**Hand-over after the customer visit**

The customer moulds small plastic parts for other firms and wants a toy of its own to fill its presses. It is a palm-sized standing toy robot that repeats what a child says, records one message and changes its face. It will sell beside the till, so it is a cheap product and cost settles most arguments. They plan 200,000 a year.

**What it must do**
- Show three faces, each with its own voice and coloured light. One press of a finger brings the next face, with 25 N at most wherever on the control the finger lands.
- Put up with children who push the face by hand, either way.
- Have arms that a child can pose. They should come off rather than break, and go back on by hand.
- Stand on a 10° slope.
- Run on 3 V from cells that any shop sells, and draw 0.7 W at most. An adult changes the cells with a screwdriver, and no small fixing may get lost.

**Limits**
- The retailer's tray takes 105 mm wide, 70 mm deep and 100 mm high, with the robot standing and its arms down.
- 120 g with cells.
- Ages three and up, indoors, to EN 71-1 and EN 62115. For the design that means 110 N pressed squarely on top, also while the child holds the face still; a 90 N pull on anything not meant to come off; and a fall of 0.85 m onto a hard floor.

**Their shop**
- The tool room accepts one side slide in a mould at most.
- Assembly is by hand at benches, and they have no welding equipment for plastics.

## Design

## What a three-year-old does to it

Four load cases come out of the brief:
- **Press:** 110 N on top, with the face free or held.
- **Pull:** 90 N on head, foot or crest. At the toe it has a lever of 19 mm.
- **Fall:** two AAA cells weigh 23 g. From 0.85 m they carry 0.023 × 9.81 × 0.85 = 0.19 J. Stopped in about 2 mm, they push on their door with about 100 N.
- **Finger:** a press that lands off centre mustn't jam.

## Three faces in one head

| Choice | Taken | Alternative | Why it loses |
|---|---|---|---|
| Faces | drum, 50 mm across, upright axis | flat disc | three faces of 43 × 28 mm need a 92 mm disc, which with a shell round it fills the tray's 100 mm height and leaves no room for a body |
| Drive | finger press | motor | the speaker's peaks leave only 0.14 W |
| Indexing | lugs between two ramp crowns | ratchet and pawl | a face pushed backwards loads the pawl |
| Cells | two AAA | two AA | 23 g more gives about 129 g |
| Speaker | 16 ohm | 8 ohm | 3² / 8 = 1.1 W at the peaks |
| Shell split | front and back | left and right | the seam would cross face and grille |

A third of the drum has a chord of up to 43 mm, so one face all but fills the window. The drum is translucent, and each third is printed in see-through ink. Three LEDs stand still on a board beneath it, so no wire crosses a moving joint.

## One press, one face

The blue crest on the helmet is the button. It pushes a 3 mm steel pin, which pushes a rotor with three lugs down 4 mm against a spring. The lugs slide in grooves in the drum's hub. Ramps on a fixed post turn them 60° on the way down, and ramps on a collar above turn them 60° more on the way up.

The ramps drop 2.4 mm in 60° at 3.5 mm mean radius, a slope of 33°. The spring has 0.4 mm wire and 15 coils, about 0.61 N/mm, and gives 4 N at rest and 6.4 N pressed.

- **Turning the drum:** at its weakest the spring gives 4 N × tan(33° − 6°) × 3.5 mm = 7 mN·m. I estimate the drag at under 3 mN·m, with silicone grease.
- **Finger force:** 6.4 N of spring and 1.7 N for the drag make about 8 N. On the crest's nose, 15 mm off the axis, the 18.7 mm pin guide adds friction: 8 / (1 − 2 × 0.15 × 15 / 18.7) = 11 N.
- **Face turned by hand:** both flanks of the collar's teeth slope, at 33° and 49°, so the lugs click over either way.
- **110 N, face free:** the crest's boss lands on the collar. Each side arm sees 55 N × 8.2 mm / 11 mm³ = 41 MPa, against about 65 MPa for acetal.
- **110 N, face held:** the lugs take it. They are 1.6 × 4 mm on a solid web, and I estimate 40 to 50 MPa. The 1.4 mm pivot under the pin sees 110 N / 1.54 mm² = 71 MPa.

The pin's length sets how far the lugs turn, and the stroke has only about 0.3 mm to spare. The pin is therefore ordered to ±0.05 mm.

## Knowing which face shows

A silver-plated bronze wiper under the drum joins a ground ring to one of three pads. That pad lights its face's LED and selects the voice. The two fingers press with about 0.2 N each and also hold the drum up against the collar.

## 3 V and 0.7 W

At the peaks of full drive the speaker would take 3 V / 16 ohm = 0.19 A, or 0.56 W, and 3.2² / 16 = 0.64 W from fresh cells at 3.2 V; a full sine averages half of that, within its 0.5 W rating. One LED takes 4 V × 10 mA, about 0.05 W with converter losses. With fresh cells, full drive would leave the voice chip only 0.01 W. Its program therefore holds the speaker to 88% of full drive, 0.88 × 3.2² / 16 = 0.56 W, which costs about 1 dB and leaves the chip 0.09 W. The converter keeps the LEDs at 4 V as the cells run down. A 0.5 A resettable fuse guards the main board.

The cells lie crosswise low in the back. The main board stands behind the speaker and carries the three key switches, so the keys need no wires.

## Shells that trap neck, arms and feet

The torso parts at y = 0, through the neck, both shoulders and both ankles. Each half forms half of every opening, without slides.

- **Head:** two hooks sit under the torso's top. A straight 90 N pull gives 45 N × 2 mm / 4.5 mm³ = 20 MPa in the neck's wall. At an ear, 30 mm out, the head levers on its seat's rim and one hook takes 90 × 43 / 21 = 184 N, or 82 MPa.
- **Feet:** each hangs on a T-shaped post, 9 × 7.2 mm. 90 N at the toe gives 90 × 19 / 71 mm³ = 24 MPa, plus 90 × 10 / 80 mm³ = 11 MPa as it lies 10 mm to the side, against about 40 MPa for ABS.
- **Arms:** soft TPE, with a 5.4 mm peg squeezed 0.2 mm in its socket. A 2.5 g arm needs about 0.5 mN·m to hold its pose; I estimate 30. A 6 mm bead snaps through the socket.
- **Battery door:** two rigid hooks and one screwed lug hold it, with ribs between. The waisted screw stays in the lug.

## Pieces at 200,000 a year

| Pieces | Material | Process | What it asks of the shape |
|---|---|---|---|
| Helmet and torso halves | ABS | injection moulding | 2 mm walls, features drawn along y |
| Door, grille, keys, crest | ABS | injection moulding | draft, cored backs |
| Feet | ABS | injection moulding, one slide | post grooves open to the inner side |
| Drum, head floor | ABS | injection moulding | walls near 1.2 mm, studs for staking |
| Rotor, collar, spring cap | acetal | injection moulding | one slide, for the collar's ear holes |
| Arms | TPE | injection moulding | thick sections cored from behind |
| Cell contacts | steel DC01, nickelled | stamping | 0.3 mm strip, barbed edges |
| Wiper | phosphor bronze, silvered | stamping | both fingers bent together |
| Springs | stainless and spring steel | coiling | |
| Two boards | FR4 | etching, reflow | |

The pin, screws, nut, switches, sockets, plugs, speaker, microphone, its boot and the cells are bought. So are the boards' chip, LEDs, converter and fuse, which aren't drawn yet.

## Closing it at a bench

1. Stake the wiper to the drum and the position board to the head floor.
2. Stack drum, rotor, collar and crest on the post, without the spring. Lay the stack in the front helmet and screw on the rear.
3. Put the spring in through the neck and stake its cap.
4. Fit grille, speaker, keys, microphone and main board in the front torso, and the contacts and the door's nut in the rear torso.
5. Lay in feet, arms and head, and plug in the leads. The battery lead has a 70 mm loop, so the back can lie beside the front. Five head wires pass through the neck.
6. Close with four screws, then add cells and door.

For service, the cells need one screw. Eight tapping screws open head and body, and two more free the main board; staked and glued pieces stay where they are.

## Check against the brief

The model that follows doesn't yet have the round that the ankle's corner needs, or a thick enough neck wall. That holds up its release, because it alters the moulds.

| Target | Verdict |
|---|---|
| Three faces, each with voice and light | the drum has room for three faces, whose prints aren't drawn yet; one face per press isn't shown: the moulded pieces' tolerances must be summed against the 0.3 mm to spare; voices and light to be tested |
| Repeats and records speech | to be tested: the voice chip isn't in the model yet |
| Press, 25 N at most | about 8 N in the middle and 11 N on the nose by calculation; to be tested |
| Face pushed by hand | clicks over both ways; wear to be tested |
| Arms pose, come off and go back | to be tested: about 50 N off and 45 to 70 N on, which may need an adult |
| 10° slope | met for tipping, slipping to be tested: the centre of mass is about 38 mm up and the heel 13 mm behind it, so it tips at about 19° |
| 3 V | met: two 1.5 V cells in series |
| 0.7 W | to be tested: at the peaks 0.61 W before the voice chip, from fresh cells at 3.2 V and with the speaker held to 88% of full drive. That leaves the chip 0.09 W, to be measured |
| Screwdriver, no lost fixing | met: one screw, its 2 mm thread held behind a 1.6 mm hole |
| 105 × 70 × 100 mm | met: about 93 × 60 × 88 mm |
| 120 g | about 106 g estimated; to be weighed |
| 110 N on top | to be tested: 41 MPa in the collar, up to 50 MPa in the lugs, 71 MPa on the pivot, which must be widened or its flattening worked out |
| 90 N pull | missed as drawn: a pull at an ear puts 82 MPa in the neck's wall, which must be thicker. The ankle sees 35 MPa, but one sharp corner there yields locally. It must be rounded before the test. The radius has to be worked out together with the torso's ledge under the post's hooks, which would have to make room for it and is only about 1.8 mm thick at its outer end. The crest isn't shown: its ears catch by 0.4 to 1 mm, to be worked out with keys, grille and door |
| 0.85 m fall | to be tested: about 15 MPa estimated in the door |
| EN 71-1, EN 62115 | to be tested; loose arms call for a small-parts warning |
| One slide, no welding | met: one slide each for feet and collar, and no welds; the stakes need a hot tip at the bench |
| Cheap product | not costed; to be done before release |

design.py (build123d, millimetres) builds the pieces and their assembly, and ends with product, the parts list, where each made piece names the folder of its shop programs. Its other words: bodies: what moves as one, the first standing still; joins: how the copies of a body hold; joints: a tree, each at 0 in the pose drawn; holds_by: the pair that keeps a setting, or hand, or load; stops: copies that meet at the end of a range; followers: pushed along until they touch; springs: their two ends; cables: drawn only; order: each copy with the way it comes from, and how far; show: about six seconds of the product at work; pushed: stays until it is moved on; yearly: how many are made in a year; spec: the ratings, loads, sizes and flows of such a product; turn: leaves its place by turning. Part 1 of 2:

FILE: design.py
"""Face-changing voice recording toy robot. The face looks to -y; left and right are as seen from the front."""

import functools
import math

from build123d import *


FRONT, REAR = -1, 1
SIDES = (-1, 1)
DRAFT, BOSS_DRAFT = 0.6, 1
WALL = 2.0  # helmet and torso
THIN = 1.2  # inner mouldings
LIP, LIP_HIGH, LIP_PLAY = 0.9, 1.2, 0.1  # tongue and rebate along the partings
TRAP_PLAY = 0.15  # round what the two halves of a shell trap
SCREW_D, BOSS_D, PILOT_D, PASS_D, HEAD_ROOM = 2.0, 4.5, 1.6, 2.2, 4.3
SCREW_LONG, SCREW_SEAT, PILOT_SPARE = 8, 2.2, 0.6  # the length, the plastic under a head, and the room past a tip
STUD_D, STUD_HOLE, STAKE_D, STAKE_HIGH = 1.6, 1.75, 2.6, 0.6  # heat stakes

# An outline is a list of corners (u, v); an entry of four numbers is an arc through its first point to its second.

# Helmet: outlines (radius, z), turned about an axis that lies past the parting, which gives the draft
HELMET_SHIFT = 0.8
BROW_R, BROW_Z, BROW_ROUND = 26.5, 71, 10  # where the forehead turns into the crown
CROWN_Z, CROWN_R = 85.9, 40
DOME = [(0, 60), (BROW_R, 60), (BROW_R, BROW_Z), (25.2, 76, 21.9, 79.4), (11.3, 84.3, 0, CROWN_Z)]
CHEEKS = [(0, 38), (29.5, 38), (29.1, 55.5, 25.6, 78), (0, 78)]
HELMET_ROOM = [(0, 36), (27.5, 36), (27.1, 55.5, 24.6, 71.5), (22.9, 75.3, 19.2, 78.7), (10, 82.6, 0, CROWN_Z - WALL)]
COLLAR = [(0, 38), (31.1, 38), (31.3, 46, 30.7, 52.5), (28.5, 53.6), (0, 53.6)]
COLLAR_PLATE = [(0, 38), (31.6, 38), (31.6, 48.5), (30.8, 48.9), (0, 48.9)]
COLLAR_PLATE_DEEP = 9.5
COLLAR_END = [(22.7, -20.8, 48.2), (21.8, -19.1, 48.2), (20.7, -22.7, 43)]  # three points of its bevelled front end
COLLAR_RIVET, COLLAR_RIVET_D = (25.7, -16.4, 46.6), 2.4
TEMPLE = [(21.9, 0, 79.4), (23.5, 0, 77.1), (18.6, 16, 77.1)]  # three points of the facet at each temple
# outlines (depth from the parting, z)
CHEEK_TOP = [(-3, 30), (-3, 77.1), (7, 76.6), (16, 71.5), (35, 70.5), (35, 30)]
COLLAR_TOP = [(-3, 30), (-3, 54), (5, 53.3), (13.5, 51.1, 22, 48.2), (35, 44), (35, 30)]
SKIRT = {FRONT: [(-3, 30), (-3, 44.3), (17, 42.8, 34, 39), (34, 30)],
         REAR: [(-3, 30), (-3, 44.3), (0.5, 44.2), (10, 43.5), (15, 43.15), (34, 42.95), (34, 30)]}
# The window flares from a point behind the head; half its outline (x, z) in the plane WINDOW_Y
WINDOW_Y, WINDOW_APEX = -20, (0, 70, 60)
WINDOW_TIP = (0, 70.4)
WINDOW = [(16.5, 74.9), (20.2, 71.6), (22.1, 67.4), (22.7, 61.7), (22.1, 56.2), (20, 52.5), (16.3, 49.9), (11.3, 48.1), (0, 47)]
WINDOW_BEVEL = (1, 0.8)  # on the cheeks' rim: width, depth
BROW = [(73.2, 0.24, 18.3, -0.3), (71.7, 0.21, 18.9, 0.8), (68.5, 0.14, 20.9, 0.8)]  # V lines: z at the middle, rise, half length, depth
EAR_AT, EAR_LEAN = (29.4, 0, 65.3), 9
EAR = [(0, -4.5), (8.6, -4.5), (8.5, -0.6), (7.7, -0.1), (5.5, 0.05), (5.55, 0.4), (5.9, 0.5), (4.9, 1.7), (0, 1.95)]  # (radius, height)
EAR_ROOM = [(0, -7), (6.6, -7), (6.5, -1.8), (4.2, -1.6), (3.4, 0), (0, 0.2)]
CROWN_SCREW, COLLAR_SCREW = (14.4, 78.9), (28.4, 48.7)  # (x, z)
CROWN_WELL = 6.5  # from here back a crown screw's well is open to the skin
HELMET_LIP_Z = (52.5, 76)
LEDGE_X, LEDGE_HIGH, LEDGE_R = (5, 18), 1.3, 24  # the four grooves that centre the head floor
GROOVE_PLAY, GROOVE_MOUTH = 0.04, 0.15  # round the floor's rim, and at the grooves' lead-in
FLOOR_KEY = 2

# Crest: half outlines (x, y) where it leaves the crown and at its top
CREST_FOOT = [(0.5, -17.6), (3.4, -15.2), (9.6, -5), (10.4, 0), (9.6, 5), (5, 10)]
CREST_HEAD = [(0.4, -15), (2.6, -13.2), (8, -4.5), (8.7, 0), (8, 4.5), (4.2, 8.3)]
CREST_Z, CREST_TOP, CREST_ARC = 80.3, 87.9, 41
CREST_RIM, CREST_DISH, CREST_PLAY = 0.84, 0.5, 0.2  # the dish's share of the top, its depth, and the play in the crown
CREST_EAR, CREST_NOTCH = (11, 7.6, 1.1), 2.6  # reach, width, height; the notches for the ramp collar's arms
CREST_FLOAT = 0.3  # the ears stay so far under their stop, so that the lugs always seat
CREST_BOSS_D, CREST_BOSS_Z, CREST_RIB = 5.6, 81.2, 1
PRESS = 0.04  # of the plunger in the crest's boss

# Indexer: three lugs between two crowns of three ramps. Ramps, plunger and journals run in silicone grease
FACES, STROKE, RAMP_DROP = 3, 4, 2.4
STEP = 360 / FACES
RAMP_R = (2.8, 4.2)
RAMP_LEAD, RAMP_VALLEY, RAMP_OVERRUN = 13, 3.5, 6  # degrees: a tip before a lug at rest, a valley behind it, and the lower ramps' run past the stop
RAMP_ROOT = 2.6
LUG_D, LUG_HIGH, LUG_R, LUG_Z = 1.6, 4, 6, 55.5  # the lugs bear 110 N on the crest while the face is held
LUG_RISE = (LUG_HIGH - LUG_D) / 2
ROTOR_D, ROTOR_TOP_D, ROTOR_Z, ROTOR_WEB = 5.2, 4.9, (-5, 2.6), (-3, 0.6)  # from the lugs' middle; it is solid behind them, and its skirt never leaves the post
ROTOR_CUP, ROTOR_PIVOT = 3.3, (1.4, 0.9)  # the plunger bears on the pivot alone: diameter, height
PLUNGER_D, PLUNGER_LONG, PLUNGER_PLAY = 3, 30, 0.06  # ISO 2338 pin; its play where the guide's two core pins meet
PLUNGER_TOLERANCE = 0.05  # on its length, which sets how far the lugs are turned
PLUNGER_Z = LUG_Z + ROTOR_PIVOT[1]
GUIDE_Z = (LUG_Z + ROTOR_Z[1] + 0.4, CREST_BOSS_Z - STROKE)  # the plunger's guide in the collar; the crest's boss lands on its top
SPRING_D, SPRING_WIRE, SPRING_COILS, SPRING_FREE, SPRING_Z, SPRING_BORE = 3.3, 0.4, 15, 19, 40, 3.6
SPRING_FITTED = LUG_Z + ROTOR_WEB[0] - SPRING_Z
JOURNAL_D, JOURNAL_LONG, JOURNAL_PLAY, END_FLOAT = (9.1, 9.5), 3, 0.25, 0.2  # on the post and on the collar
COLLAR_HUB_D, COLLAR_ARM, COLLAR_EAR = 12.4, 1.8, (11.9, 2)  # ear: inner edge, thickness
COLLAR_SPIGOT = (3.7, 1.4)  # on the front of each ear: diameter, length
COLLAR_TAIL, TAIL_PEG = (10.8, 12.8, 78), (2.2, 2.5)  # the third arm's post (y, y, z of its peg); the peg's diameter and length
SPIGOT_PLAY, SPIGOT_BOSS_D, CROWN_CORE = 0.1, 5.5, 13
CROWN_SCREW_LONG = SCREW_LONG + COLLAR_EAR[1]

# Head floor, position board and wiper
FLOOR_Z, FLOOR_T, FLOOR_D, FLOOR_SEAT_R = 44.2, 1.1, 53, 13  # at its rim; it thickens toward its seat on the torso
FLOOR_TOP = FLOOR_Z + FLOOR_T
NECK_X, NECK_Y, NECK_WALL, NECK_HOOK = 7, (-11, 10), 1.6, (2, 12, 1.8)  # hook: reach, width, thickness
WIRE_SLOT = (4.6, (-9.2, -5.9))  # half length, y
CAP_STUDS, CAP_W = [(-3.1, 3.1), (3.1, -3.1)], 4  # the spring's cap, in the neck
PCB_T = 1.0
DISC_D, DISC_HOLE, DISC_STUDS = 37, 12.4, [(-14, 8.5), (14, 8.5)]
DISC_TOP = FLOOR_TOP + PCB_T
LEAD_HOLE = 0.8
LEAD_R = 7.7
HEAD_LEADS = [(LEAD_R * math.sin(math.radians(a)), -LEAD_R * math.cos(math.radians(a))) for a in (-28, -14, 0, 14, 28)]
WIPER_Z, WIPER_T, WIPER_X, WIPER_Y, WIPER_W, WIPER_EDGE, WIPER_ROOT = 48.2, 0.15, (7.6, 11), 2, 1.3, 1.3, 2
WIPER_DIP, WIPER_CURL, WIPER_R, WIPER_TIP, WIPER_FREE = 13.5, 45, 0.5, 0.8, 9  # each finger presses with 0.2 N, with the drum up against the collar
WIPER_STUD_D, WIPER_HOLE, WIPER_STAKE = 1.2, 1.3, (2, 0.45)
WIPER_LEG = (WIPER_Z - WIPER_T - DISC_TOP - (2 * WIPER_R + WIPER_T) * (1 - math.cos(math.radians(WIPER_DIP)))) / math.sin(math.radians(WIPER_DIP))
WIPER_REACH = WIPER_ROOT + (2 * WIPER_R + WIPER_T) * math.sin(math.radians(WIPER_DIP)) + WIPER_LEG * math.cos(math.radians(WIPER_DIP)) - WIPER_Y

# Face drum: outlines (radius, z)
DRUM_R, DRUM_Z, DRUM_TOP, DRUM_GAP = 25, 45.8, 75.2, 0.55
DISH_R, DISH_Z = (11, 17), 70.7  # its top is sunk to take the collar's arms
DRUM = [(0, DRUM_Z), (DRUM_R, DRUM_Z), (24.45, 58, 23, 71), (21.6, 73.8, 18.2, DRUM_TOP), (DISH_R[1], DRUM_TOP), (DISH_R[0], DISH_Z), (0, DISH_Z)]
DRUM_ROOM = [(0, 44), (DRUM_R - THIN, 44), (23.25, 58, 21.8, 70.9), (20.8, 72.9, 18.2, DRUM_TOP - THIN),
             (DISH_R[1] + 0.4, DRUM_TOP - THIN), (DISH_R[0] + 0.4, DISH_Z - THIN), (0, DISH_Z - THIN)]
HUB_D, SPLINE_W, SPLINE_R, FIN_T = 11.7, 1.85, 6.3, 1.8
SPLINE_Z = LUG_Z - STROKE - LUG_HIGH / 2 - 0.3

# Torso: rows (z, half width, degrees that the row dips away from the parting)
BELLY = [(8.1, 8, -1.5), (9.3, 16.5, -0.7), (11.4, 22.4, 0), (14.2, 26.4, 0), (18, 30.7, 0)]
CHEST = [BELLY[-1], (23.5, 30.45, 0.7), (29, 29.75, 1.6), (34.5, 28.55, 2.8), (40.1, 26.8, 4)]
YOKE = [CHEST[-1], (42.2, 22.5, 2), (42.85, 17, 0.7)]
TORSO_TOP = YOKE[-1][0]
NECK_UNDER = TORSO_TOP - WALL - TRAP_PLAY  # the top of the neck's hooks
TORSO_PLAN = {FRONT: (0.82, 2.2), REAR: (0.83, 3.2)}  # depth over half width, and fullness
TORSO_SHIFT = 3
TOP_SCREW, SIDE_SCREW = (12.7, 40.8), (27.7, 21.5)  # (x, z)
TORSO_LIPS = [(20, 32, 25.5, 32), (20, 32, 10, 17), (0, 6, 5, 12), (17.5, 22, 39, 45)]  # x and z spans
GRILLE_Z, GRILLE_D, GRILLE_BORE, GRILLE_SEAT, GRILLE_HIGH = 25.9, 23.8, 19, -21.3, 5
SLOTS, SLOT_PITCH, SLOT_LONG = 5, 3.85, 12.5
SLOT_W = 0.7
SLAT_Z, SLAT_BULGE, SLAT_LAND, RIM_STEP = 3.6, 1.0, 1.1, 0.3
GRILLE_STUD_X, GRILLE_FLOOR, SOUND_HOLE = 8.3, 1.3, (6.4, 8.6)
KEY_D, KEY_PLAY = 5.9, 0.15
SURROUND = [(-0.5, 0.85), (0.8, 1.6), (1.9, 1.65)]  # the bead round a key: depth under the chest, and width
KEY_CHEST = [(-19.6, 0.6, 0.24), (-20.2, 0.62, 0.03), (-21.5, -0.44, 0.07)]  # the chest at each key: y, and its slope along x and z
ROUND_KEYS = [(16.9, 33.3), (18.7, 23.1)]  # power and mode, (x, z)
KEY_FACE, KEY_SLANT = -21.7, 28
RECORD_AT = (-15.1, GRILLE_Z + 0.2)
RECORD_INNER_R, RECORD_OUTER_X, RECORD_HALF, RECORD_CORNER = 13.15, -17.4, (4.2, 4.9), 1.5  # half height at the inner and outer side
RECORD_FACE, RECORD_SLANT = -23.4, -22
RECORD_RIB, RECORD_RIB_PITCH = (2.2, 0.4, 0.15), 2.7  # two ribs part its face in three: length, width, height
KEY_FLANGE, KEY_FLANGE_T, KEY_CORE, KEY_RIB = 0.8, 1.1, 2.4, (1, 2)
KEY_FLOAT = 0.4  # between flange and guide, so that no key holds its switch down
MIC_HOLES, MIC_HOLE_Z = [(-19.9, 1.4), (-17.4, 1.1), (-14.9, 1.4)], 35.7  # (x, diameter)
MIC_AT, MIC_Y, MIC_D, MIC_H = (-17.4, 35), -12.4, 6, 2.7
BOOT_D, BOOT_BORE, BOOT_MOUTH, BOOT_LONG, BOOT_LIP = 7.3, 5.7, 4.6, 3.5, 0.6
SPEAKER_Y, SPEAKER_D, SPEAKER_H, SPEAKER_RIM, SPEAKER_RIM_H = -18.6, 23, 4.5, 1.7, 0.5
SPEAKER_TRAY, SPEAKER_FLOOR, SPEAKER_CUP, SPEAKER_VENT = 2.2, 17.4, 11, 1.8

# Main board
BOARD_Y = -7.5  # its front
BOARD = [(-20.5, 15.9), (19.6, 15.9), (22.8, 18.5), (22.8, 37.3), (-10.5, 37.3), (-10.5, 31.9), (-24.4, 31.9), (-24.4, 19)]  # (x, z)
BOARD_SCREWS, BOARD_POST = [(-20.9, 22.5), (12.4, 18.7)], (17.5, 29)
SWITCH_W, SWITCH_H, SWITCH_BODY, SWITCH_BUTTON, SWITCH_SPAN, SWITCH_PITCH, SWITCH_TRAVEL = 6, 4.3, 3.5, 3.5, 9, 4.5, 0.25
SWITCHES = {"power": (*ROUND_KEYS[0], 0), "mode": (*ROUND_KEYS[1], 90), "record": (*RECORD_AT, 90)}  # x, z, turn
KEY_BACK = BOARD_Y - SWITCH_H
KEY_SEAT = KEY_BACK - KEY_FLANGE_T - KEY_FLOAT
SOCKETS = {"battery": (10, 27, 2), "speaker": (-9, 20, 2), "microphone": (-9, 27, 2), "head": (0, 20, 5)}  # x, z, ways
SOCKET_DEEP, SOCKET_HIGH, PLUG_HIGH, SOCKET_PITCH, PLUG_GRIP = 2.9, 4.25, 6.3, 1.0, 0.015  # JST SH, top entry
WIRE_D, WIRE_BEND = 0.6, 2.2  # 30 AWG
LOOP_X, HEAD_LOOPS = 15, (15.3, 8.8, 2.3)  # where the battery lead turns back; the head lead's turns above its plug

# Battery bay for two IEC R03 (AAA) cells, 10.5 x 44.5 at most
CELL_D, CELL_LONG, CELL_Z = 10.3, 44.3, (20.6, 31.3)
BAY_X, BAY_Z, BAY_Y, BAY_GUARD = 24.4, (15.2, 36.7), 5.2, 1.5
CELL_Y, BRIDGE_PITCH = BAY_Y + CELL_D / 2, CELL_Z[1] - CELL_Z[0]
CONTACT_T, CONTACT_W, CONTACT_BACK, CONTACT_TAIL, CONTACT_BARB, DIMPLE = 0.3, 7.6, 2.8, (2, 4.6), 0.25, (1.9, 0.7)
CONTACT_SLOT, CONTACT_LIP, TAIL_R = 0.4, 1.2, 0.3  # each plate slides behind two lips, and its tail is bent over behind the bay's floor
CELL_SPRING_D, CELL_SPRING_WIRE, CELL_SPRING_COILS, CELL_SPRING_FREE = 4.2, 0.4, 2.5, 5.4
CELL_SPRING_FITTED = 2 * (BAY_X - CONTACT_T) - DIMPLE[1] - CELL_LONG
DOOR_X, DOOR_T, DOOR_PLAY, DOOR_SEAT, DOOR_WALL = 24.7, 1.5, 0.2, 13.3, 1.6
DOOR_RIB_X, DOOR_RIB_T, DOOR_RIB_REACH = (4.4, 10.4), 1, 20  # a grid of ribs takes the cells' weight to the hooks and the lug
DOOR_GAP, DOOR_PIVOT, DOOR_SWING = (0.2, 0.7), (22.5, 15.2), 32  # below and above; it swings out about (y, z) until its hooks are free
DOOR_TAB_X, DOOR_TAB_T, DOOR_HOOK_Y, DOOR_HOOK = (3.6, 11.2), 1.6, (15.5, 17.5), 2
DOOR_SCREW_Z, DOOR_EAR_Y, DOOR_EAR_T, DOOR_EAR_W, DOOR_EAR_Z, NUT_Y, NUT_AF, NUT_H = 39.5, 14.9, 1.8, 10, (34.5, 41.7), 12.5, 4, 1.6
DOOR_SCREW, DOOR_THREAD, DOOR_WAIST = 6, 2.2, 1.4  # captive: its thread is driven once through the lug's small hole, in which the waist then slides

# Arms: the shoulder axis stands square to the torso's flank
SHOULDER, SHOULDER_RISE, FLANK_R, FLANK_GAP, FLANK_REACH = (28, 36.5), 16.5, 66, 0.2, 36
BALL_OUT, BALL_R = 1.5, 4.55
UPPER_SPLAY, FORE_SPLAY, ELBOW = 26, 20.5, (6.75, -10.3)  # the elbow (x, z) from the shoulder
UPPER_ARM = [(0, 1), (3.6, 1), (3.9, 2.6), (4.5, 4.7), (4.3, 5), (3.9, 5.1), (4, 5.7), (4.7, 5.8), (4.95, 6.2), (5.25, 8.6), (5.05, 8.9), (4.6, 9),
             (4.7, 9.6), (5.2, 9.7), (5.45, 10.1), (5.6, 12), (5.2, 14), (0, 14)]  # (radius, length)
FOREARM = [(0, -0.4), (5.4, -0.4), (6.1, 0.3), (6.25, 5.5, 4.8, 15.3), (4.4, 15.7), (0, 15.7)]
ARM_PLATE = [(0, 0.1), (6.2, 0.1), (6.9, 0.9), (6.85, 5.5, 5.5, 14.6), (0, 14.6)]
ARM_PLATE_EDGE = [(3.1, -1), (3.1, 4.2), (4.3, 4.5), (4.2, 9), (3.1, 9.2), (2.6, 16), (9, 16), (9, -1)]  # (outward, length)
ARM_PLATE_BEVEL = 15
ARM_RIVETS, ARM_RIVET_R = [(1.1, 5.4, 4), (1.1, 5.25, 7.2), (1.1, 4.85, 10.5)], 1.2  # (outward, forward, length)
ARM_SPOT, ARM_SPOT_D, ARM_SPOT_DEEP = (-3.3, 7.2), 2.6, 0.2  # a round sunk spot on the front: (outward, length)
PALMS = [(11.6, 0, -26.1, 3.2), (13.9, 0, -25.4, 2.6)]  # (x, y, z) from the shoulder, radius
FINGERS = [((14.4, -0.6, -25), (16.7, -5, -24.3), 1.7), ((14, -0.3, -26.2), (16.2, -3.3, -29.3), 1.75),
           ((12.7, 0, -27), (14, 0, -31.6), 1.7), ((11.5, 0.7, -27), (11.7, 2.2, -31.7), 1.55)]  # root, tip, radius
FINGER_TIP, KNUCKLE_W = 0.95, 0.2  # from the knuckle's groove to the middle of the round tip; the width of the groove's flank
PEG_D, PEG_SQUEEZE, PEG_LONG, PEG_COLLAR, SOCKET_PAD = 5.4, 0.2, 2.7, 7.2, 9
BEAD_D, BEAD_LAND, BEAD_LONG = 6, 0.4, 2.8  # the arms are removable: the bead snaps through its socket by hand, both ways
SOCKET_LEAD = (0.6, 1)  # the funnel at the socket's mouth, under the arm's collar: width, depth
PEG = [(0, 1), (PEG_COLLAR / 2, 1), (PEG_COLLAR / 2, 0.05), (PEG_D / 2, 0.05), (PEG_D / 2, -PEG_LONG), (BEAD_D / 2, -PEG_LONG), (BEAD_D / 2, -PEG_LONG - BEAD_LAND),
       (PEG_D / 2 - 0.5, -PEG_LONG - BEAD_LONG), (0, -PEG_LONG - BEAD_LONG)]  # collar, shank, bead and lead-in
UPPER_CORE, FORE_CORE = (3.6, 5.5, 9.5, 2), (5, 5, 11, 2.6)  # cored from behind: width, from, to, depth past the axis

# Feet: plans (x, y) of the right foot at the welt and at the ankle
FOOT_WELT = [(1.1, 3.5), (2.5, -5), (8.3, -12.3), (16, -16.8), (23, -18.9), (27.2, -15.2), (29.1, -5), (27, 6), (21, 14), (11, 17), (3.8, 12.5)]
FOOT_ANKLE = [(5, 2.5), (5.7, -1.3), (8.7, -3.8), (13, -5), (17.5, -5), (20.1, -3.8), (21.1, -0.8), (20.3, 4), (17, 8), (11.5, 9.2), (6.7, 7)]
FOOT_LEVELS = [(0, 0), (0.28, 0.14), (0.55, 0.44), (0.8, 0.78), (1, 1)]  # share of the height, share of the way from welt to ankle
SOLE_HIGH, SOLE_INSET, DECK_Z, DECK_RISE, FOOT_WALL, TRIM_HIGH = 1, 1, 6, 0.19, 1.5, 0.35
TOE = [(20.7, -6), (26, -21), (4, -21), (6, -13), (13.5, -9.6, 20.7, -6)]  # sunk between the side panels
STRAP = [(-2, 1), (9, -6.8, 20.7, -6.7), (32, -7.2), (32, 20), (-2, 20)]
ANKLE_DISCS = [((25.1, -1, 8.1), 43, 4.4), ((1.8, 1.5, 4.4), -57, 3.6)]  # middle, lean, diameter
ANKLE_X, ANKLE_Y, ANKLE_HOOK, ANKLE_Z, ANKLE_CAP = (8.5, 17.5), 3.6, 1.8, 11.2, 2.2  # the post that the torso traps
ANKLE_WALL, ANKLE_PAD, FOOT_RIB_Z = (1.4, 2), {FRONT: 5.4, REAR: 7.5}, 2.5  # its walls across x and y; the torso's seat on the foot; the ribs under the post


def tan(degrees):
    return math.tan(math.radians(degrees))


def outline(path):
    """The face inside a list of corners and arcs."""
    with BuildSketch() as sketch:
        with BuildLine():
            here = path[0]
            for entry in path[1:]:
                if len(entry) == 4:
                    ThreePointArc(here, entry[:2], entry[2:])
                else:
                    Line(here, entry)
                here = entry[-2:]
            if here != path[0]:
                Line(here, path[0])
        make_face()
    return sketch.sketch.face()


def turned(path, origin=(0, 0, 0), axis=(0, 0, 1), seam=(1, 0, 0)):
    """An outline (radius, height) turned about an axis."""
    with BuildPart() as body:
        with BuildSketch(Plane(origin, x_dir=seam, z_dir=Vector(seam).cross(Vector(axis)))):
            add(outline(path))
        revolve(axis=Axis(origin, axis))
    return body.part


def rod(d, start, end, draft=DRAFT):
    """A round boss or bore, d across at start, that widens by its draft toward end."""
    way, standing = Vector(end) - Vector(start), (Align.CENTER, Align.CENTER, Align.MIN)
    with BuildPart(Plane(start, z_dir=way)) as body:
        if draft:
            Cone(d / 2, d / 2 + way.length * tan(draft), way.length, align=standing)
        else:
            Cylinder(d / 2, way.length, align=standing)
    return body.part


def pin(d, at, y0, y1, draft=DRAFT):
    """A rod along y at (x, z)."""
    return rod(d, (at[0], y0, at[1]), (at[0], y1, at[1]), draft)


def pilot(at, y, grip):
    """The hole for a tapping screw that goes so far into a boss that ends at y; it has its size half way along the thread."""
    return pin(PILOT_D - (grip + 2 * PILOT_SPARE) * tan(DRAFT), at, y - grip - PILOT_SPARE, y + 1)


def peg(d, z0, z1, at=(0, 0), draft=DRAFT):
    """A rod along z at (x, y)."""
    return rod(d, (*at, z0), (*at, z1), draft)


def block(x, y, z, pull="y", draft=DRAFT, r=0):
    """A box over three spans that widens by its draft from the first end of the pull's span to the second; r rounds it."""
    along, u, v = (y, x, z) if pull == "y" else (z, x, y)
    with BuildPart() as box:
        for place, more in zip(along, (0, abs(along[1] - along[0]) * tan(draft))):
            with BuildSketch(Plane.XZ.offset(-place) if pull == "y" else Plane.XY.offset(place)):
                with Locations((sum(u) / 2, sum(v) / 2)):
                    size = abs(u[1] - u[0]) + 2 * more, abs(v[1] - v[0]) + 2 * more
                    RectangleRounded(*size, r + more) if r else Rectangle(*size)
        loft(ruled=True)
    return box.part


def channel(d, at, way, y0, y1, draft=DRAFT):
    """A U-shaped channel along y, round about (x, z) and open toward way."""
    with BuildPart() as u:
        for y, more in ((y0, 0), (y1, abs(y1 - y0) * tan(draft))):
            with BuildSketch(Plane.XZ.offset(-y)):
                SlotCenterPoint((at[0] + 4 * way[0], at[1] + 4 * way[1]), at, d + 2 * more)
        loft(ruled=True)
    return u.part


def well(d, at, way, y0, y1):
    """The way to a sunk screw: a bore, or a channel where it would leave only a skin."""
    return channel(d, at, way, y0, y1) if any(way) else pin(d, at, y0, y1)


def across(path, side):
    """An outline (depth from the parting, z) drawn right through along x."""
    with BuildPart() as prism:
        with BuildSketch(Plane((-side * 50, 0, 0), x_dir=(0, side, 0), z_dir=(side, 0, 0))):
            add(outline(path))
        extrude(amount=100)
    return prism.part


def upright(path, z0, z1):
    """An outline (x, y) drawn up along z."""
    with BuildPart() as prism:
        with BuildSketch(Plane.XY.offset(z0)):
            add(outline(path))
        extrude(amount=z1 - z0)
    return prism.part


def half(side):
    """All that lies on one side of the parting."""
    return Solid.make_box(140, 70, 140, Plane((-70, min(0, 70 * side), -20)))


def span(s, values):
    """The values times s: on one side, or, with SIDES, so far to both."""
    return tuple(s * v for v in values)


def paired(shape):
    """The shape on the right, and on the left."""
    return [shape, shape.mirror(Plane.YZ)]


def plane_through(points, toward):
    a, b, c = map(Vector, points)
    normal = (b - a).cross(c - a)
    return Plane(a, z_dir=normal if normal.dot(Vector(toward)) > 0 else -normal)


def stud(at, z0, z1, staked, d=STUD_D, head=(STAKE_D, STAKE_HIGH)):
    """A stud from z0 through a plate to z1: as moulded, or with its head staked."""
    way = math.copysign(1, z1 - z0)
    if not staked:
        return peg(d, z0, z1 + way * head[1] * (head[0] / d) ** 2, at, 0)
    return peg(d, z0, z1, at, 0).fuse(peg(head[0], z1, z1 + way * head[1], at, 0))


# ---------------------------------------------------------------- helmet

def helmet_turned(path, side):
    return turned(path, (0, -side * HELMET_SHIFT, 0), seam=(0, -side, 0))


def helmet_room_outline(grow):
    """The helmet's inside, moved outward: the wall sideways, the crown upward."""
    def moved(r, z):
        out, up = (1, 0) if z < DRUM_TOP else (0.7, 0.7) if z < CREST_Z else (0.25, 1)
        return r and r + grow * out, z + grow * up

    return [moved(*entry[:2]) + (moved(*entry[2:]) if entry[2:] else ()) for entry in HELMET_ROOM]


def helmet_room(side, grow=0):
    return helmet_turned(helmet_room_outline(grow), side)


def ear(path, side):
    lean = math.radians(EAR_LEAN)
    return paired(turned(path, EAR_AT, (math.cos(lean), 0, math.sin(lean)), (0, -side, 0)))


def window():
    apex, wires = Vector(WINDOW_APEX), []
    for y in (-8, -34):
        flare = lambda x, z: apex + (Vector(x, WINDOW_Y, z) - apex) * ((y - apex.Y) / (WINDOW_Y - apex.Y))
        rim = [flare(x, z) for x, z in WINDOW] + [flare(-x, z) for x, z in WINDOW[-2::-1]]
        tip = flare(*WINDOW_TIP)
        wires.append(Wire([Edge.make_line(tip, rim[0]), Edge.make_spline(rim), Edge.make_line(rim[-1], tip)]))
    return Solid.make_loft(wires, ruled=True)


def window_bevel():
    """A three-sided cutter, led round the window's rim on the cheeks."""
    apex, cheeks, (wide, deep) = Vector(WINDOW_APEX), helmet_turned(CHEEKS, FRONT), WINDOW_BEVEL
    rim, sections = Edge.make_spline([(x, WINDOW_Y, z) for x, z in WINDOW] + [(-x, WINDOW_Y, z) for x, z in WINDOW[-2::-1]]), []
    for k in range(1, 24):
        ray = (rim @ (k / 24) - apex).normalized()
        at, normal = min(cheeks.find_intersection_points(Axis(apex, ray)), key=lambda hit: hit[0].Y)
        root, lip = at - ray * deep, at + normal.cross(rim % (k / 24)).normalized() * wide
        inner, outer = root - (lip - root) * 0.3, lip + (lip - root) * 0.5
        sections.append(Wire.make_polygon([inner, outer, inner + ray * 3 * deep]))
    return Solid.make_loft(sections)


def brow():
    """The bevel and the sunk rim under the forehead's V."""
    wires = []
    for z0, rise, reach, depth in BROW:
        arc = []
        for x in (0, reach / 2, reach):
            z = z0 + rise * x
            r = BROW_R - BROW_ROUND + math.sqrt(BROW_ROUND ** 2 - max(z - BROW_Z + min(depth, 0), 0) ** 2) - depth
            arc.append(Vector(x, HELMET_SHIFT - math.sqrt(r * r - x * x), z))
        far = [arc[2], Vector(reach + 3, -34, z0 + rise * (reach + 3)), Vector(0, -34, z0), arc[0]]
        wires.append(Wire([Edge.make_three_point_arc(*arc), *(Edge.make_line(a, b) for a, b in zip(far, far[1:]))]))
    return paired(Solid.make_loft(wires, ruled=True))


def crest_plan(points, size=1):
    return [(s * x * size, y * size) for s in (1, -1) for x, y in points[::s]]


def crest_opening(more=0):
    with BuildPart() as opening:
        with BuildSketch(Plane.XY.offset(DRUM_TOP)):
            Polygon(*crest_plan(CREST_FOOT), align=None)
            offset(amount=CREST_PLAY + more, kind=Kind.INTERSECTION)
        extrude(amount=40)
    return opening.part


def helmet_screws():
    """Each screw's place (x, z), the way its channel opens, and its bosses' distance from the parting."""
    return [((s * at[0], at[1]), (s * way[0], way[1]), gap) for s in SIDES for at, way, gap in ((CROWN_SCREW, (0, 0), COLLAR_EAR[1] / 2), (COLLAR_SCREW, (1, 0), 0))]


def helmet_lip(inner, outer, deep):
    with BuildPart() as lip:
        with BuildSketch(Plane.XZ):
            add(outline(helmet_room_outline(outer)))
            add(outline(helmet_room_outline(inner)), mode=Mode.SUBTRACT)
            with Locations((DRUM_R, sum(HELMET_LIP_Z) / 2)):
                Rectangle(20, HELMET_LIP_Z[1] - HELMET_LIP_Z[0] + 2 * (deep - LIP_HIGH), mode=Mode.INTERSECT)
        extrude(amount=deep)
    return paired(lip.part)


@functools.cache
def helmet_skin(side):
    with BuildPart() as dome:
        add(helmet_turned(DOME, side))
        for s in SIDES:
            split(bisect_by=plane_through([(s * x, side * y, z) for x, y, z in TEMPLE], (-s, 0, 0)))
    with BuildPart() as collar:
        add(helmet_turned(COLLAR, side))
        if side == FRONT:
            add(across(COLLAR_TOP, side), mode=Mode.INTERSECT)
            split(bisect_by=plane_through(COLLAR_END, (1, 0, 0)))
            x, y, z = COLLAR_RIVET
            r = COLLAR_RIVET_D / 2
            add(turned([(0, -r), (0.7 * r, -0.7 * r, r, 0), (r + 0.1, 5), (0, 5)], COLLAR_RIVET, (0, 1, 0), (-1, 0, 0)))
            add(collar.part.mirror(Plane.YZ))
    with BuildPart() as skin:
        add(helmet_turned(CHEEKS, side))
        add(across(CHEEK_TOP, side), mode=Mode.INTERSECT)
        add(dome.part)
        add(collar.part)
        add(helmet_turned(COLLAR_PLATE, side) & block((-40, 40), (-COLLAR_PLATE_DEEP, COLLAR_PLATE_DEEP), (30, 60), draft=0))
        add(ear(EAR, side))
        add(half(side), mode=Mode.INTERSECT)
    return skin.part


def floor_groove():
    """The room for the head floor's rim, which it grips at the edge, and for the drum above."""
    rim, drum, top = FLOOR_D / 2 + GROOVE_PLAY, DRUM_R + DRUM_GAP, DRUM_TOP + DRUM_GAP
    return turned([(0, FLOOR_Z - 3), (LEDGE_R, FLOOR_Z - 3), (LEDGE_R, FLOOR_Z - GROOVE_MOUTH), (rim, FLOOR_Z - GROOVE_PLAY), (rim, FLOOR_TOP + GROOVE_PLAY),
                   (drum, FLOOR_TOP + GROOVE_MOUTH), (drum, top), (0, top)])


def helmet_shell(side):
    """The hollow half with its bosses, the head floor's grooves and the crest's stops."""
    with BuildPart() as fittings:
        for at, way, gap in helmet_screws():
            add(pin(SPIGOT_BOSS_D if gap else BOSS_D, at, side * gap, side * 25) if side == FRONT else well(HEAD_ROOM + 2, at, way, gap, 25))
        for s in SIDES:
            add(block(span(s, LEDGE_X), span(side, (12, 30)), (FLOOR_Z - LEDGE_HIGH, FLOOR_TOP + LEDGE_HIGH)))
            add(block(span(s, (CREST_FOOT[3][0] - 1, CREST_EAR[0] + 1.5)), (0, side * 12), (CREST_Z + CREST_EAR[2] + CREST_FLOAT + 0.04, CROWN_Z)))
        if side == REAR:
            add(pin(BOSS_D - 0.4, (0, COLLAR_TAIL[2]), COLLAR_TAIL[1] + TRAP_PLAY, 25))
        add(floor_groove(), mode=Mode.SUBTRACT)
        if side == FRONT:
            add(block(span(FLOOR_KEY / 2, SIDES), (-LEDGE_R - 1, -30), (FLOOR_Z - LEDGE_HIGH, FLOOR_TOP - 0.1), draft=0))
        add(helmet_room(side, 0.6), mode=Mode.INTERSECT)
    with BuildPart() as shell:
        add(helmet_skin(side))
        add(helmet_room(side), mode=Mode.SUBTRACT)
        add(fittings.part)
        add(across(SKIRT[side], side), mode=Mode.SUBTRACT)
        add(crest_opening(), mode=Mode.SUBTRACT)
    return shell.part


def spigot_seat(d, deep, at, y, way):
    """The hole along y, with its lead-in, for one of the ramp collar's spigots."""
    r = (d + SPIGOT_PLAY) / 2
    return turned([(0, -0.1), (r + 0.4, -0.1), (r, 0.3), (r - deep * tan(DRAFT), deep + 0.2), (0, deep + 0.2)], (at[0], y, at[1]), (0, way, 0))


def helmet_channels(more=0):
    mouths = [channel(HEAD_ROOM + more, (s * CROWN_SCREW[0], CROWN_SCREW[1]), (s * 0.6, 0.8), CROWN_WELL - more, 40) for s in SIDES]
    return [well(HEAD_ROOM + more, at, way, gap + SCREW_SEAT - more, 40) for at, way, gap in helmet_screws()] + mouths


def make_front_helmet():
    with BuildPart() as helmet:
        add(helmet_shell(FRONT))
        add(brow(), mode=Mode.SUBTRACT)
        add(window(), mode=Mode.SUBTRACT)
        add(window_bevel(), mode=Mode.SUBTRACT)
        add(helmet_lip(-0.5, LIP + LIP_PLAY + 0.05, LIP_HIGH + LIP_PLAY), mode=Mode.SUBTRACT)
        add(ear(EAR_ROOM, FRONT), mode=Mode.SUBTRACT)
        add([pilot(at, -gap, SCREW_LONG - SCREW_SEAT) for at, way, gap in helmet_screws()], mode=Mode.SUBTRACT)
        for at, way, gap in helmet_screws():
            if gap:  # the crown's bosses seat the collar, and are cored on to the wall
                add([spigot_seat(*COLLAR_SPIGOT, at, -gap, FRONT), pin(PILOT_D - 0.35, at, -CROWN_CORE, -gap)], mode=Mode.SUBTRACT)
    return helmet.part


def make_rear_helmet():
    with BuildPart() as helmet:
        add(helmet_shell(REAR))
        add(helmet_lip(0.05, LIP + 0.05, LIP_HIGH))
        add(ear(EAR_ROOM, REAR), mode=Mode.SUBTRACT)
        add(helmet_channels(), mode=Mode.SUBTRACT)
        add(spigot_seat(TAIL_PEG[0], 2 * TAIL_PEG[1], (0, COLLAR_TAIL[2]), COLLAR_TAIL[1] + TRAP_PLAY, REAR), mode=Mode.SUBTRACT)
        add([pin(PASS_D, at, -1, gap + SCREW_SEAT + 1, 0) for at, way, gap in helmet_screws()], mode=Mode.SUBTRACT)
    return helmet.part


# ---------------------------------------------------------------- crest and indexer

def crest_arc(lower):
    """All that lies under the crest's arched top, lowered so far."""
    z = CREST_TOP - CREST_ARC
    return Solid.make_cylinder(CREST_ARC - lower, 40, Plane((-20, -1, z), x_dir=(0, 0, -1), z_dir=(1, 0, 0)))


def make_crest():
    ring = lambda plan, z: Wire.make_polygon([(x, y, z(x, y)) for x, y in plan])
    crown = lambda x, y: CROWN_Z - CROWN_R + math.sqrt(CROWN_R ** 2 - x * x - (abs(y) + HELMET_SHIFT) ** 2)
    bottom, top = (lambda x, y: CREST_Z), (lambda x, y: CREST_TOP + 0.3)
    notch, r, seat = CREST_BOSS_Z + 0.4, (PLUNGER_D - PRESS) / 2, PLUNGER_Z + PLUNGER_LONG
    with BuildPart() as room:
        add(Solid.make_loft([ring(crest_plan(CREST_FOOT, 0.87), lambda x, y: CREST_Z - 1), ring(crest_plan(CREST_HEAD, 0.9), top)], ruled=True))
        add(crest_arc(CREST_DISH + THIN), mode=Mode.INTERSECT)
        for x, y in ((20, CREST_RIB / 2), (CREST_RIB / 2, 20)):  # ribs carry a push on the nose to the boss
            add(block(span(x, SIDES), span(y, SIDES), (notch + 0.3, CREST_TOP), "z"), mode=Mode.SUBTRACT)
        add(peg(CREST_BOSS_D, CREST_BOSS_Z, CREST_TOP), mode=Mode.SUBTRACT)
    with BuildPart() as crest:
        add(Solid.make_loft([ring(crest_plan(CREST_FOOT, 1.003), bottom), ring(crest_plan(CREST_FOOT, 0.997), crown), ring(crest_plan(CREST_HEAD), top)], ruled=True))
        add(crest_arc(0), mode=Mode.INTERSECT)
        add(upright(crest_plan(CREST_HEAD, CREST_RIM), CREST_Z, CROWN_Z + 5) - crest_arc(CREST_DISH), mode=Mode.SUBTRACT)
        add(block(span(CREST_EAR[0], SIDES), span(CREST_EAR[1] / 2, SIDES), (CREST_Z, CREST_Z + CREST_EAR[2]), "z", 0))
        add(room.part, mode=Mode.SUBTRACT)
        arm = block(span(CREST_NOTCH / 2, SIDES), (CREST_BOSS_D, 20), (notch, CREST_Z - 1), "z")
        add([arm.rotate(Axis.Z, a) for a in (-90, 0, 90)], mode=Mode.SUBTRACT)
        add(turned([(0, CREST_BOSS_Z - 0.1), (r + 0.4, CREST_BOSS_Z - 0.1), (r, CREST_BOSS_Z + 0.3), (r, seat), (0, seat)]), mode=Mode.SUBTRACT)
    return crest.part


def make_plunger():
    with BuildPart() as plunger:
        add(peg(PLUNGER_D, 0, PLUNGER_LONG, draft=0))
        chamfer(plunger.edges().filter_by(GeomType.CIRCLE), 0.3)
    return plunger.part


def make_cam_rotor():
    (low, high), r, skirt, top = ROTOR_Z, ROTOR_D / 2, ROTOR_D / 2 + ROTOR_Z[0] * tan(DRAFT), ROTOR_TOP_D / 2
    with BuildPart() as rotor:
        add(turned([(0, low), (skirt - 0.3, low), (skirt, low + 0.5), (r, 0), (top, high - 0.4), (top - 0.3, high), (0, high)], seam=(-1, 0, 0)))
        for k in range(FACES):
            with BuildSketch(Rot(0, 0, STEP * k) * Plane.YZ.offset(2).location):
                SlotOverall(LUG_HIGH, LUG_D, rotation=90)
            extrude(amount=LUG_R - 2)
        add(peg(ROTOR_CUP, ROTOR_WEB[1], high + 1), mode=Mode.SUBTRACT)
        add(peg(ROTOR_PIVOT[0], ROTOR_PIVOT[1], 0, draft=20))
        add(peg(SPRING_BORE - 0.1, ROTOR_WEB[0], low - 1), mode=Mode.SUBTRACT)
    return rotor.part


def ramps(overrun=0):
    """A crown whose teeth point up, about a lug that lies on a ramp at z = 0 on the x axis. A lug that comes down is turned anticlockwise.
    Both flanks slope, so a face that is turned by hand clicks over."""
    fall, (r0, r1) = RAMP_DROP / (STEP / 2), RAMP_R
    under = LUG_D / 2 * math.hypot(1, math.degrees(fall) / r0) + 0.02
    tip, valley = STEP / 2 + RAMP_LEAD, RAMP_VALLEY + overrun
    high, low = tip * fall - under, -valley * fall - under

    def flank(a0, a1, z0, z1):
        steps = [(a0 + (a1 - a0) * k / 6, z0 + (z1 - z0) * k / 6) for k in range(7)]
        return Solid.make_loft([Wire.make_polygon([Vector(r, 0, h).rotate(Axis.Z, a) for r, h in ((r0 - 0.5, -RAMP_ROOT - 1), (r1 + 0.5, -RAMP_ROOT - 1), (r1 + 0.5, z), (r0 - 0.5, z))]) for a, z in steps])

    tooth = flank(-tip, valley, high, low), flank(valley, STEP - tip, low, high)
    return [t.rotate(Axis.Z, STEP * k) for k in range(FACES) for t in tooth]


def dish(above):
    """All that lies under the drum's sunk top, raised so far."""
    return turned([(0, 0), (DRUM_R, 0), (DRUM_R, DRUM_TOP + above), (DISH_R[1] - above / 3, DRUM_TOP + above), (DISH_R[0] - above / 3, DISH_Z + above), (0, DISH_Z + above)], seam=(0, -1, 0))


def make_ramp_collar():
    """Three arms hold it against a push on the crest's nose, and let it go into the helmet one way only."""
    valley, (foot, top), (x, z), (y0, y1, tail) = LUG_Z + LUG_RISE, GUIDE_Z, CROWN_SCREW, COLLAR_TAIL
    r, bore, (d, long), ear = JOURNAL_D[1] / 2, (PLUNGER_D + PLUNGER_PLAY) / 2, COLLAR_SPIGOT, COLLAR_EAR[1] / 2
    spigot = lambda d, long, at, way: turned([(0, -0.5), (d / 2, -0.5), (d / 2, long - 0.3), (d / 2 - 0.3, long), (0, long)], at, (0, way, 0))
    with BuildPart() as arms:
        add(block(span(COLLAR_EAR[0] + 0.5, SIDES), span(COLLAR_ARM / 2, SIDES), (top, DISH_Z), "z"))
        add(block(span(COLLAR_ARM / 2, SIDES), (0, y0 + 0.5), (top, DISH_Z), "z"))
        add(block(span(TAIL_PEG[0] / 2 + 0.2, SIDES), (y0 + 0.1, y1 - 0.1), (tail + TAIL_PEG[0] / 2 + 0.2, DISH_Z), "z"))
        add(spigot(*TAIL_PEG, (0, y1, tail), REAR))
        for s in SIDES:  # ears, clamped between the crown's bosses
            with BuildSketch(Plane.XZ):
                add(outline([(s * u, v) for u, v in ((COLLAR_EAR[0], DISH_Z), (x + 2.3, DISH_Z), (x + 2.2, z + 0.8), (x + 0.8, z + 1.85), (COLLAR_EAR[0] + 0.1, z + 2.1))[::s]]))
            extrude(amount=ear, both=True)
            add(spigot(d, long, (s * x, -ear, z), FRONT))
            add(pin(PASS_D - 0.1, (s * x, z), -5, 5, 0), mode=Mode.SUBTRACT)
        add(dish(DRUM_GAP), mode=Mode.SUBTRACT)
    with BuildPart() as collar:
        add([Pos(0, 0, valley) * t.mirror(Plane.XY) for t in ramps()])
        add(peg(2 * RAMP_R[1] + 2, foot, DISH_Z, draft=0))
        add(peg(2 * RAMP_R[1], valley - RAMP_ROOT, DISH_Z), mode=Mode.INTERSECT)
        land = DISH_Z - JOURNAL_LONG
        add(turned([(0, land - 0.8), (RAMP_R[1], land - 0.8), (r - 0.02, land), (r + 0.02, DISH_Z), (0, DISH_Z)]))  # the drum's upper journal
        add(peg(COLLAR_HUB_D, DISH_Z + THIN, DISH_Z))  # its thrust face
        add(peg(CREST_BOSS_D + 0.4, top, DISH_Z))
        add(arms.part)
        add(peg(2 * RAMP_R[0], foot, valley - RAMP_ROOT - 1), mode=Mode.SUBTRACT)
        add([peg(2 * bore, sum(GUIDE_Z) / 2, z) for z in (foot - 1, top + 1)], mode=Mode.SUBTRACT)
        add(peg(2 * bore, top - 0.5, top + 0.1, draft=45), mode=Mode.SUBTRACT)
    return collar.part


def coil(d, wire, fitted):
    with BuildPart() as spring:
        with BuildSketch():
            Circle(d / 2)
            Circle(d / 2 - wire, mode=Mode.SUBTRACT)
        extrude(amount=fitted)
    return spring.part


def make_return_spring():
    return coil(SPRING_D, SPRING_WIRE, SPRING_FITTED)


def make_spring_cap():
    """It shuts the post from below, once the helmet holds the collar down."""
    with BuildPart() as cap:
        with BuildSketch(Plane.XY.offset(FLOOR_Z)):
            SlotCenterPoint((0, 0), CAP_STUDS[0], CAP_W)
            Circle(SPRING_BORE / 2 + THIN + 0.3)
            with Locations(*CAP_STUDS):
                Circle(STUD_HOLE / 2, mode=Mode.SUBTRACT)
        extrude(amount=-THIN)
        add(peg(SPRING_BORE + 2, SPRING_Z - 1, FLOOR_Z - THIN))
        add(peg(SPRING_BORE, SPRING_Z, FLOOR_Z + 1), mode=Mode.SUBTRACT)
    return cap.part


def make_face_drum(staked=True):
    """The wiper holds it up against the collar; a push takes up the float under its hub."""
    under, foot, waist = DISH_Z - THIN / 2, FLOOR_TOP + END_FLOAT, JOURNAL_D[0] + JOURNAL_PLAY - 0.03
    with BuildPart() as drum:
        add(turned(DRUM, seam=(0, 1, 0)))
        add(turned(DRUM_ROOM, seam=(0, 1, 0)), mode=Mode.SUBTRACT)
        add(peg(HUB_D, foot, under))
        housing = block((3, SPLINE_R + THIN), span(SPLINE_W / 2 + THIN, SIDES), (WIPER_Z + 0.1, under), "z")
        add([housing.rotate(Axis.Z, STEP * k) for k in range(FACES)])
        add(block((5, WIPER_X[1] + FIN_T / 2), (WIPER_Y - FIN_T / 2, WIPER_Y + FIN_T / 2), (WIPER_Z, under + 0.5), "z") & dish(-THIN / 2))  # carries the wiper
        add([stud((x, WIPER_Y), WIPER_Z, WIPER_Z - WIPER_T, staked, WIPER_STUD_D, WIPER_STAKE) for x in WIPER_X])
        add([peg(waist, SPLINE_Z, z) for z in (FLOOR_Z, DRUM_TOP)], mode=Mode.SUBTRACT)
        for z, way in ((foot, 1), (DISH_Z, -1)):  # lead-ins
            r = waist / 2 + abs(z - SPLINE_Z) * tan(DRAFT)
            add(turned([(0, z - way * 0.1), (r + 0.4, z - way * 0.1), (r - 0.6, z + way * 0.9), (0, z + way * 0.9)]), mode=Mode.SUBTRACT)
        groove = block((3, SPLINE_R), span(SPLINE_W / 2 - 0.05, SIDES), (SPLINE_Z, DRUM_TOP), "z")
        add([groove.rotate(Axis.Z, STEP * k) for k in range(FACES)], mode=Mode.SUBTRACT)
    return drum.part


def make_head_floor(staked=True):
    valley, (reach, wide, thick) = LUG_Z - LUG_RISE - STROKE, NECK_HOOK
    foot, rim, r, land = NECK_UNDER - thick, FLOOR_D / 2, JOURNAL_D[0] / 2, FLOOR_TOP + JOURNAL_LONG
    with BuildPart() as floor:
        add([Pos(0, 0, valley) * t.rotate(Axis.Z, STEP / 2) for t in ramps(RAMP_OVERRUN)])
        add(peg(2 * RAMP_R[1] + 2, FLOOR_TOP, valley - RAMP_ROOT, draft=0))
        add(peg(2 * RAMP_R[1], LUG_Z, FLOOR_TOP), mode=Mode.INTERSECT)
        add(turned([(0, TORSO_TOP), (FLOOR_SEAT_R, TORSO_TOP), (LEDGE_R - 0.5, FLOOR_Z), (rim, FLOOR_Z), (rim, FLOOR_TOP), (r + 0.02, FLOOR_TOP),
                    (r - 0.02, land - 0.3), (RAMP_R[1] - 0.2, land + 0.2), (0, land + 0.2)], seam=(0, 1, 0)))  # disc, and the drum's lower journal
        add(block(span(NECK_X - 0.05, SIDES), NECK_Y, (foot, FLOOR_Z), "z", r=3))
        add(block(span(NECK_X + reach, SIDES), span(wide / 2, SIDES), (foot, NECK_UNDER), "z", 0))
        add(block(span(NECK_X - NECK_WALL, SIDES), (NECK_Y[0] + NECK_WALL, NECK_Y[1] - NECK_WALL), (FLOOR_Z, foot - 1), "z", r=1.4), mode=Mode.SUBTRACT)
        for s in SIDES:  # over each hook the floor is open, so that the mould needs no slide
            add(block(span(s, (NECK_X + 0.02, NECK_X + reach + 0.2)), span(wide / 2 + 0.2, SIDES), (NECK_UNDER, FLOOR_TOP + 1), "z", 0), mode=Mode.SUBTRACT)
        add(block(span(WIRE_SLOT[0], SIDES), WIRE_SLOT[1], (FLOOR_Z - 0.1, FLOOR_TOP + 0.1), "z", 0, 1.2), mode=Mode.SUBTRACT)
        add(block(span(FLOOR_KEY / 2 + 0.1, SIDES), (-LEDGE_R - 0.8, -30), (FLOOR_Z - 1, FLOOR_TOP + 1), "z", 0), mode=Mode.SUBTRACT)
        add(peg(2 * RAMP_R[0] - 0.1, LUG_Z + ROTOR_Z[0] - STROKE - 0.3, LUG_Z), mode=Mode.SUBTRACT)  # guides the rotor
        add(peg(SPRING_BORE, FLOOR_Z - 0.1, valley), mode=Mode.SUBTRACT)
        add([stud(at, FLOOR_TOP, DISC_TOP, staked) for at in DISC_STUDS])
        add([stud(at, FLOOR_Z, FLOOR_Z - THIN, staked) for at in CAP_STUDS])
    return floor.part

def make_position_board():
    with BuildPart() as board:
        with BuildSketch():
            Circle(DISC_D / 2)
            Circle(DISC_HOLE / 2, mode=Mode.SUBTRACT)
            with Locations(*DISC_STUDS):
                Circle(STUD_HOLE / 2, mode=Mode.SUBTRACT)
            with Locations(*HEAD_LEADS):
                Circle(LEAD_HOLE / 2, mode=Mode.SUBTRACT)
        extrude(amount=PCB_T)
    return board.part


def make_wiper():
    """The fingers point along x and dip to the board; y is the drum's radius."""
    with BuildPart() as wiper:
        with BuildSketch():
            with Locations((0, sum(WIPER_X) / 2)):
                RectangleRounded(2 * WIPER_EDGE, WIPER_X[1] - WIPER_X[0] + 2 * WIPER_EDGE, 0.3)
            with Locations(*[(WIPER_ROOT / 2, y) for y in WIPER_X]):
                Rectangle(WIPER_ROOT, WIPER_W)
            with Locations(*[(0, y) for y in WIPER_X]):
                Circle(WIPER_HOLE / 2, mode=Mode.SUBTRACT)
        extrude(amount=WIPER_T)
        for y in WIPER_X:
            with BuildLine() as middle:
                dip = JernArc((WIPER_ROOT, WIPER_T / 2), (1, 0), WIPER_R + WIPER_T / 2, -WIPER_DIP)
                leg = Line(dip @ 1, dip @ 1 + (dip % 1) * WIPER_LEG)
                curl = JernArc(leg @ 1, leg % 1, WIPER_R + WIPER_T / 2, WIPER_CURL)
                Line(curl @ 1, curl @ 1 + (curl % 1) * WIPER_TIP)
            with BuildSketch(Plane.XZ.offset(-y)):
                trace(middle.line, WIPER_T)
            extrude(amount=WIPER_W / 2, both=True)
    return wiper.part


# ---------------------------------------------------------------- torso

def torso_section(z, wide, deep, dip, side):
    """Half a rounded plan. It starts past the parting, which gives the draft."""
    n = TORSO_PLAN[side][1]
    b = deep + TORSO_SHIFT
    a = wide / (1 - (TORSO_SHIFT / b) ** n) ** (1 / n)
    points = []
    for k in range(17):
        c, s = math.cos(k * math.pi / 16), math.sin(k * math.pi / 16)
        r = (abs(c) ** n + abs(s) ** n) ** (-1 / n)
        depth = b * r * s - TORSO_SHIFT
        points.append(Vector(a * r * c, side * depth, z - depth * tan(dip)))
    return Wire([Edge.make_spline(points, parameters=list(range(17))), Edge.make_line(points[-1], points[0])])


@functools.cache
def torso_body(side, inset=0):
    """The half torso as a solid, so far inside its skin."""
    rows = BELLY + CHEST[1:] + YOKE[1:]
    corners = [Vector(0, rows[0][0]), *(Vector(a, z) for z, a, dip in rows), Vector(0, rows[-1][0])]
    inward = [(q - p).normalized().rotate(Axis.Z, 90) for p, q in zip(corners, corners[1:])]
    sections = []
    for (z, a, dip), m, n in zip(rows, inward, inward[1:]):
        move = (m + n) * (inset / (1 + m.dot(n)))
        sections.append(torso_section(z + move.Y, a + move.X, a * TORSO_PLAN[side][0] + move.X, dip, side))
    crease, edge = len(BELLY) - 1, len(BELLY) + len(CHEST) - 2
    with BuildPart() as body:
        add([Solid.make_loft(sections[:crease + 1]), Solid.make_loft(sections[crease:edge + 1]), Solid.make_loft(sections[edge:], ruled=True)])
        add(half(side), mode=Mode.INTERSECT)
    return body.part


def torso_screws():
    return [((s * at[0], at[1]), (s * way[0], way[1])) for s in SIDES for at, way in ((TOP_SCREW, (0, 1)), (SIDE_SCREW, (1, 0)))]


def torso_lip(inner, outer, deep):
    rim = lambda inset: Plane.XZ.to_local_coords(torso_body(REAR, inset).faces().sort_by(Axis.Y)[0])
    more = 2 * (deep - LIP_HIGH)
    with BuildSketch() as stretches:
        for (x0, x1, z0, z1), s in ((lip, s) for lip in TORSO_LIPS for s in SIDES):
            with Locations((s * (x0 + x1) / 2, (z0 + z1) / 2)):
                Rectangle(x1 - x0 + more, z1 - z0 + more)
    faces = ((rim(outer) - rim(inner)) & stretches.sketch).faces()
    return [Solid.extrude(Plane.XZ * f, (0, -deep, 0)) for f in faces]


def shoulder_axis(s=1):
    return Vector(s * math.cos(math.radians(SHOULDER_RISE)), 0, math.sin(math.radians(SHOULDER_RISE)))


def shoulder_rod(d, start, end):
    at = Vector(SHOULDER[0], 0, SHOULDER[1])
    return paired(rod(d, at + shoulder_axis() * start, at + shoulder_axis() * end, 0))


def deck(x):
    """The height of a foot's top."""
    return DECK_Z + DECK_RISE * x


def torso_openings(side, more=0):
    """Room for the neck, the ankles with their hooks and the shoulder pegs."""
    play = TRAP_PLAY - 0.05 + more
    neck = block(span(NECK_X + play, SIDES), (side * (abs(NECK_Y[side > 0]) + TRAP_PLAY + more), -side * 4), (NECK_UNDER - 2, TORSO_TOP + 30), r=0)
    x = ANKLE_X[0] - play, ANKLE_X[1] + play
    ankle = block(x, (side * (ANKLE_Y + TRAP_PLAY + more), -side), (-30, ANKLE_Z + 1))
    hook = block((x[0] - 0.2, x[1] + 0.2), (side * (ANKLE_Y + ANKLE_HOOK + 0.3 + more), -side), (ANKLE_Z - play, ANKLE_Z + ANKLE_CAP + 0.4))
    bead = shoulder_rod(BEAD_D + 0.5 + 2 * more, -PEG_LONG - BEAD_LAND - 0.8, 0.1 - PEG_LONG + more)
    r, (wide, deep) = (PEG_D - PEG_SQUEEZE) / 2 + more, SOCKET_LEAD
    socket = turned([(0, -PEG_LONG - 0.1), (r, -PEG_LONG - 0.1), (r, -deep), (r + wide, 0), (r + wide, 3), (0, 3)], (SHOULDER[0], 0, SHOULDER[1]), shoulder_axis(), (0, -side, 0))
    return [neck, *paired(ankle), *paired(hook), *paired(socket), *bead]


def torso_shell(side, fittings):
    """The hollow half with what stands in it, and the seats for arms and feet."""
    x0, x1, deep = ANKLE_X[0] - 1.3, ANKLE_X[1] + 1.3, ANKLE_PAD[side]
    pad = Solid.make_loft([Wire.make_polygon([(x0 + m, y, deck(x0 + m) + m), (x1 - m, y, deck(x1 - m) + m), (x1 - m, y, deck(x1) + 1.2), (x0 + m, y, deck(x0) + 1.8)])
                           for y, m in ((0, 0), (side * deep, deep * tan(DRAFT)))], ruled=True)
    with BuildPart() as inside:
        add(fittings)
        add(paired(block((x0, x1), (0, side * 20), (0, ANKLE_Z + 0.3))))
        add(paired(Pos(SHOULDER[0], 0, SHOULDER[1]) * Rot(0, -SHOULDER_RISE, 0) * block((0.05 - PEG_LONG, -1.2), (0, side * 16), span(SOCKET_PAD / 2, SIDES))))
        add(torso_body(side, 1.2), mode=Mode.INTERSECT)
    with BuildPart() as shell:
        add(torso_body(side))
        add(torso_body(side, WALL), mode=Mode.SUBTRACT)
        add(inside.part)
        add(paired(pad))
        add(torso_openings(side), mode=Mode.SUBTRACT)
    return shell.part


def record_outline(grow):
    """The record key about its switch, grown all round; its inner side follows the grille."""
    r, (near, far), corner = RECORD_INNER_R - grow, [h + grow for h in RECORD_HALF], RECORD_CORNER + grow
    x0, x1 = RECORD_OUTER_X - grow - RECORD_AT[0], -math.sqrt(r * r - near * near) - RECORD_AT[0]
    with BuildSketch() as key:
        add(outline([(x0 + 0.3, -far), (x1, -near), (-r - RECORD_AT[0], 0, x1, near), (x0 + 0.3, far), (x0, 0, x0 + 0.3, -far)]))
        fillet(key.vertices().group_by(Axis.X)[0], corner)
    return key.sketch.face()


def record_prism(grow, y0, y1, draft=DRAFT):
    """The record key's outline along y, widening from y0 to y1."""
    ends = ((y0, grow), (y1, grow + abs(y1 - y0) * tan(draft)))
    return Solid.make_loft([(Plane.XZ.offset(-y) * Pos(*RECORD_AT) * record_outline(g)).outer_wire() for y, g in ends], ruled=True)
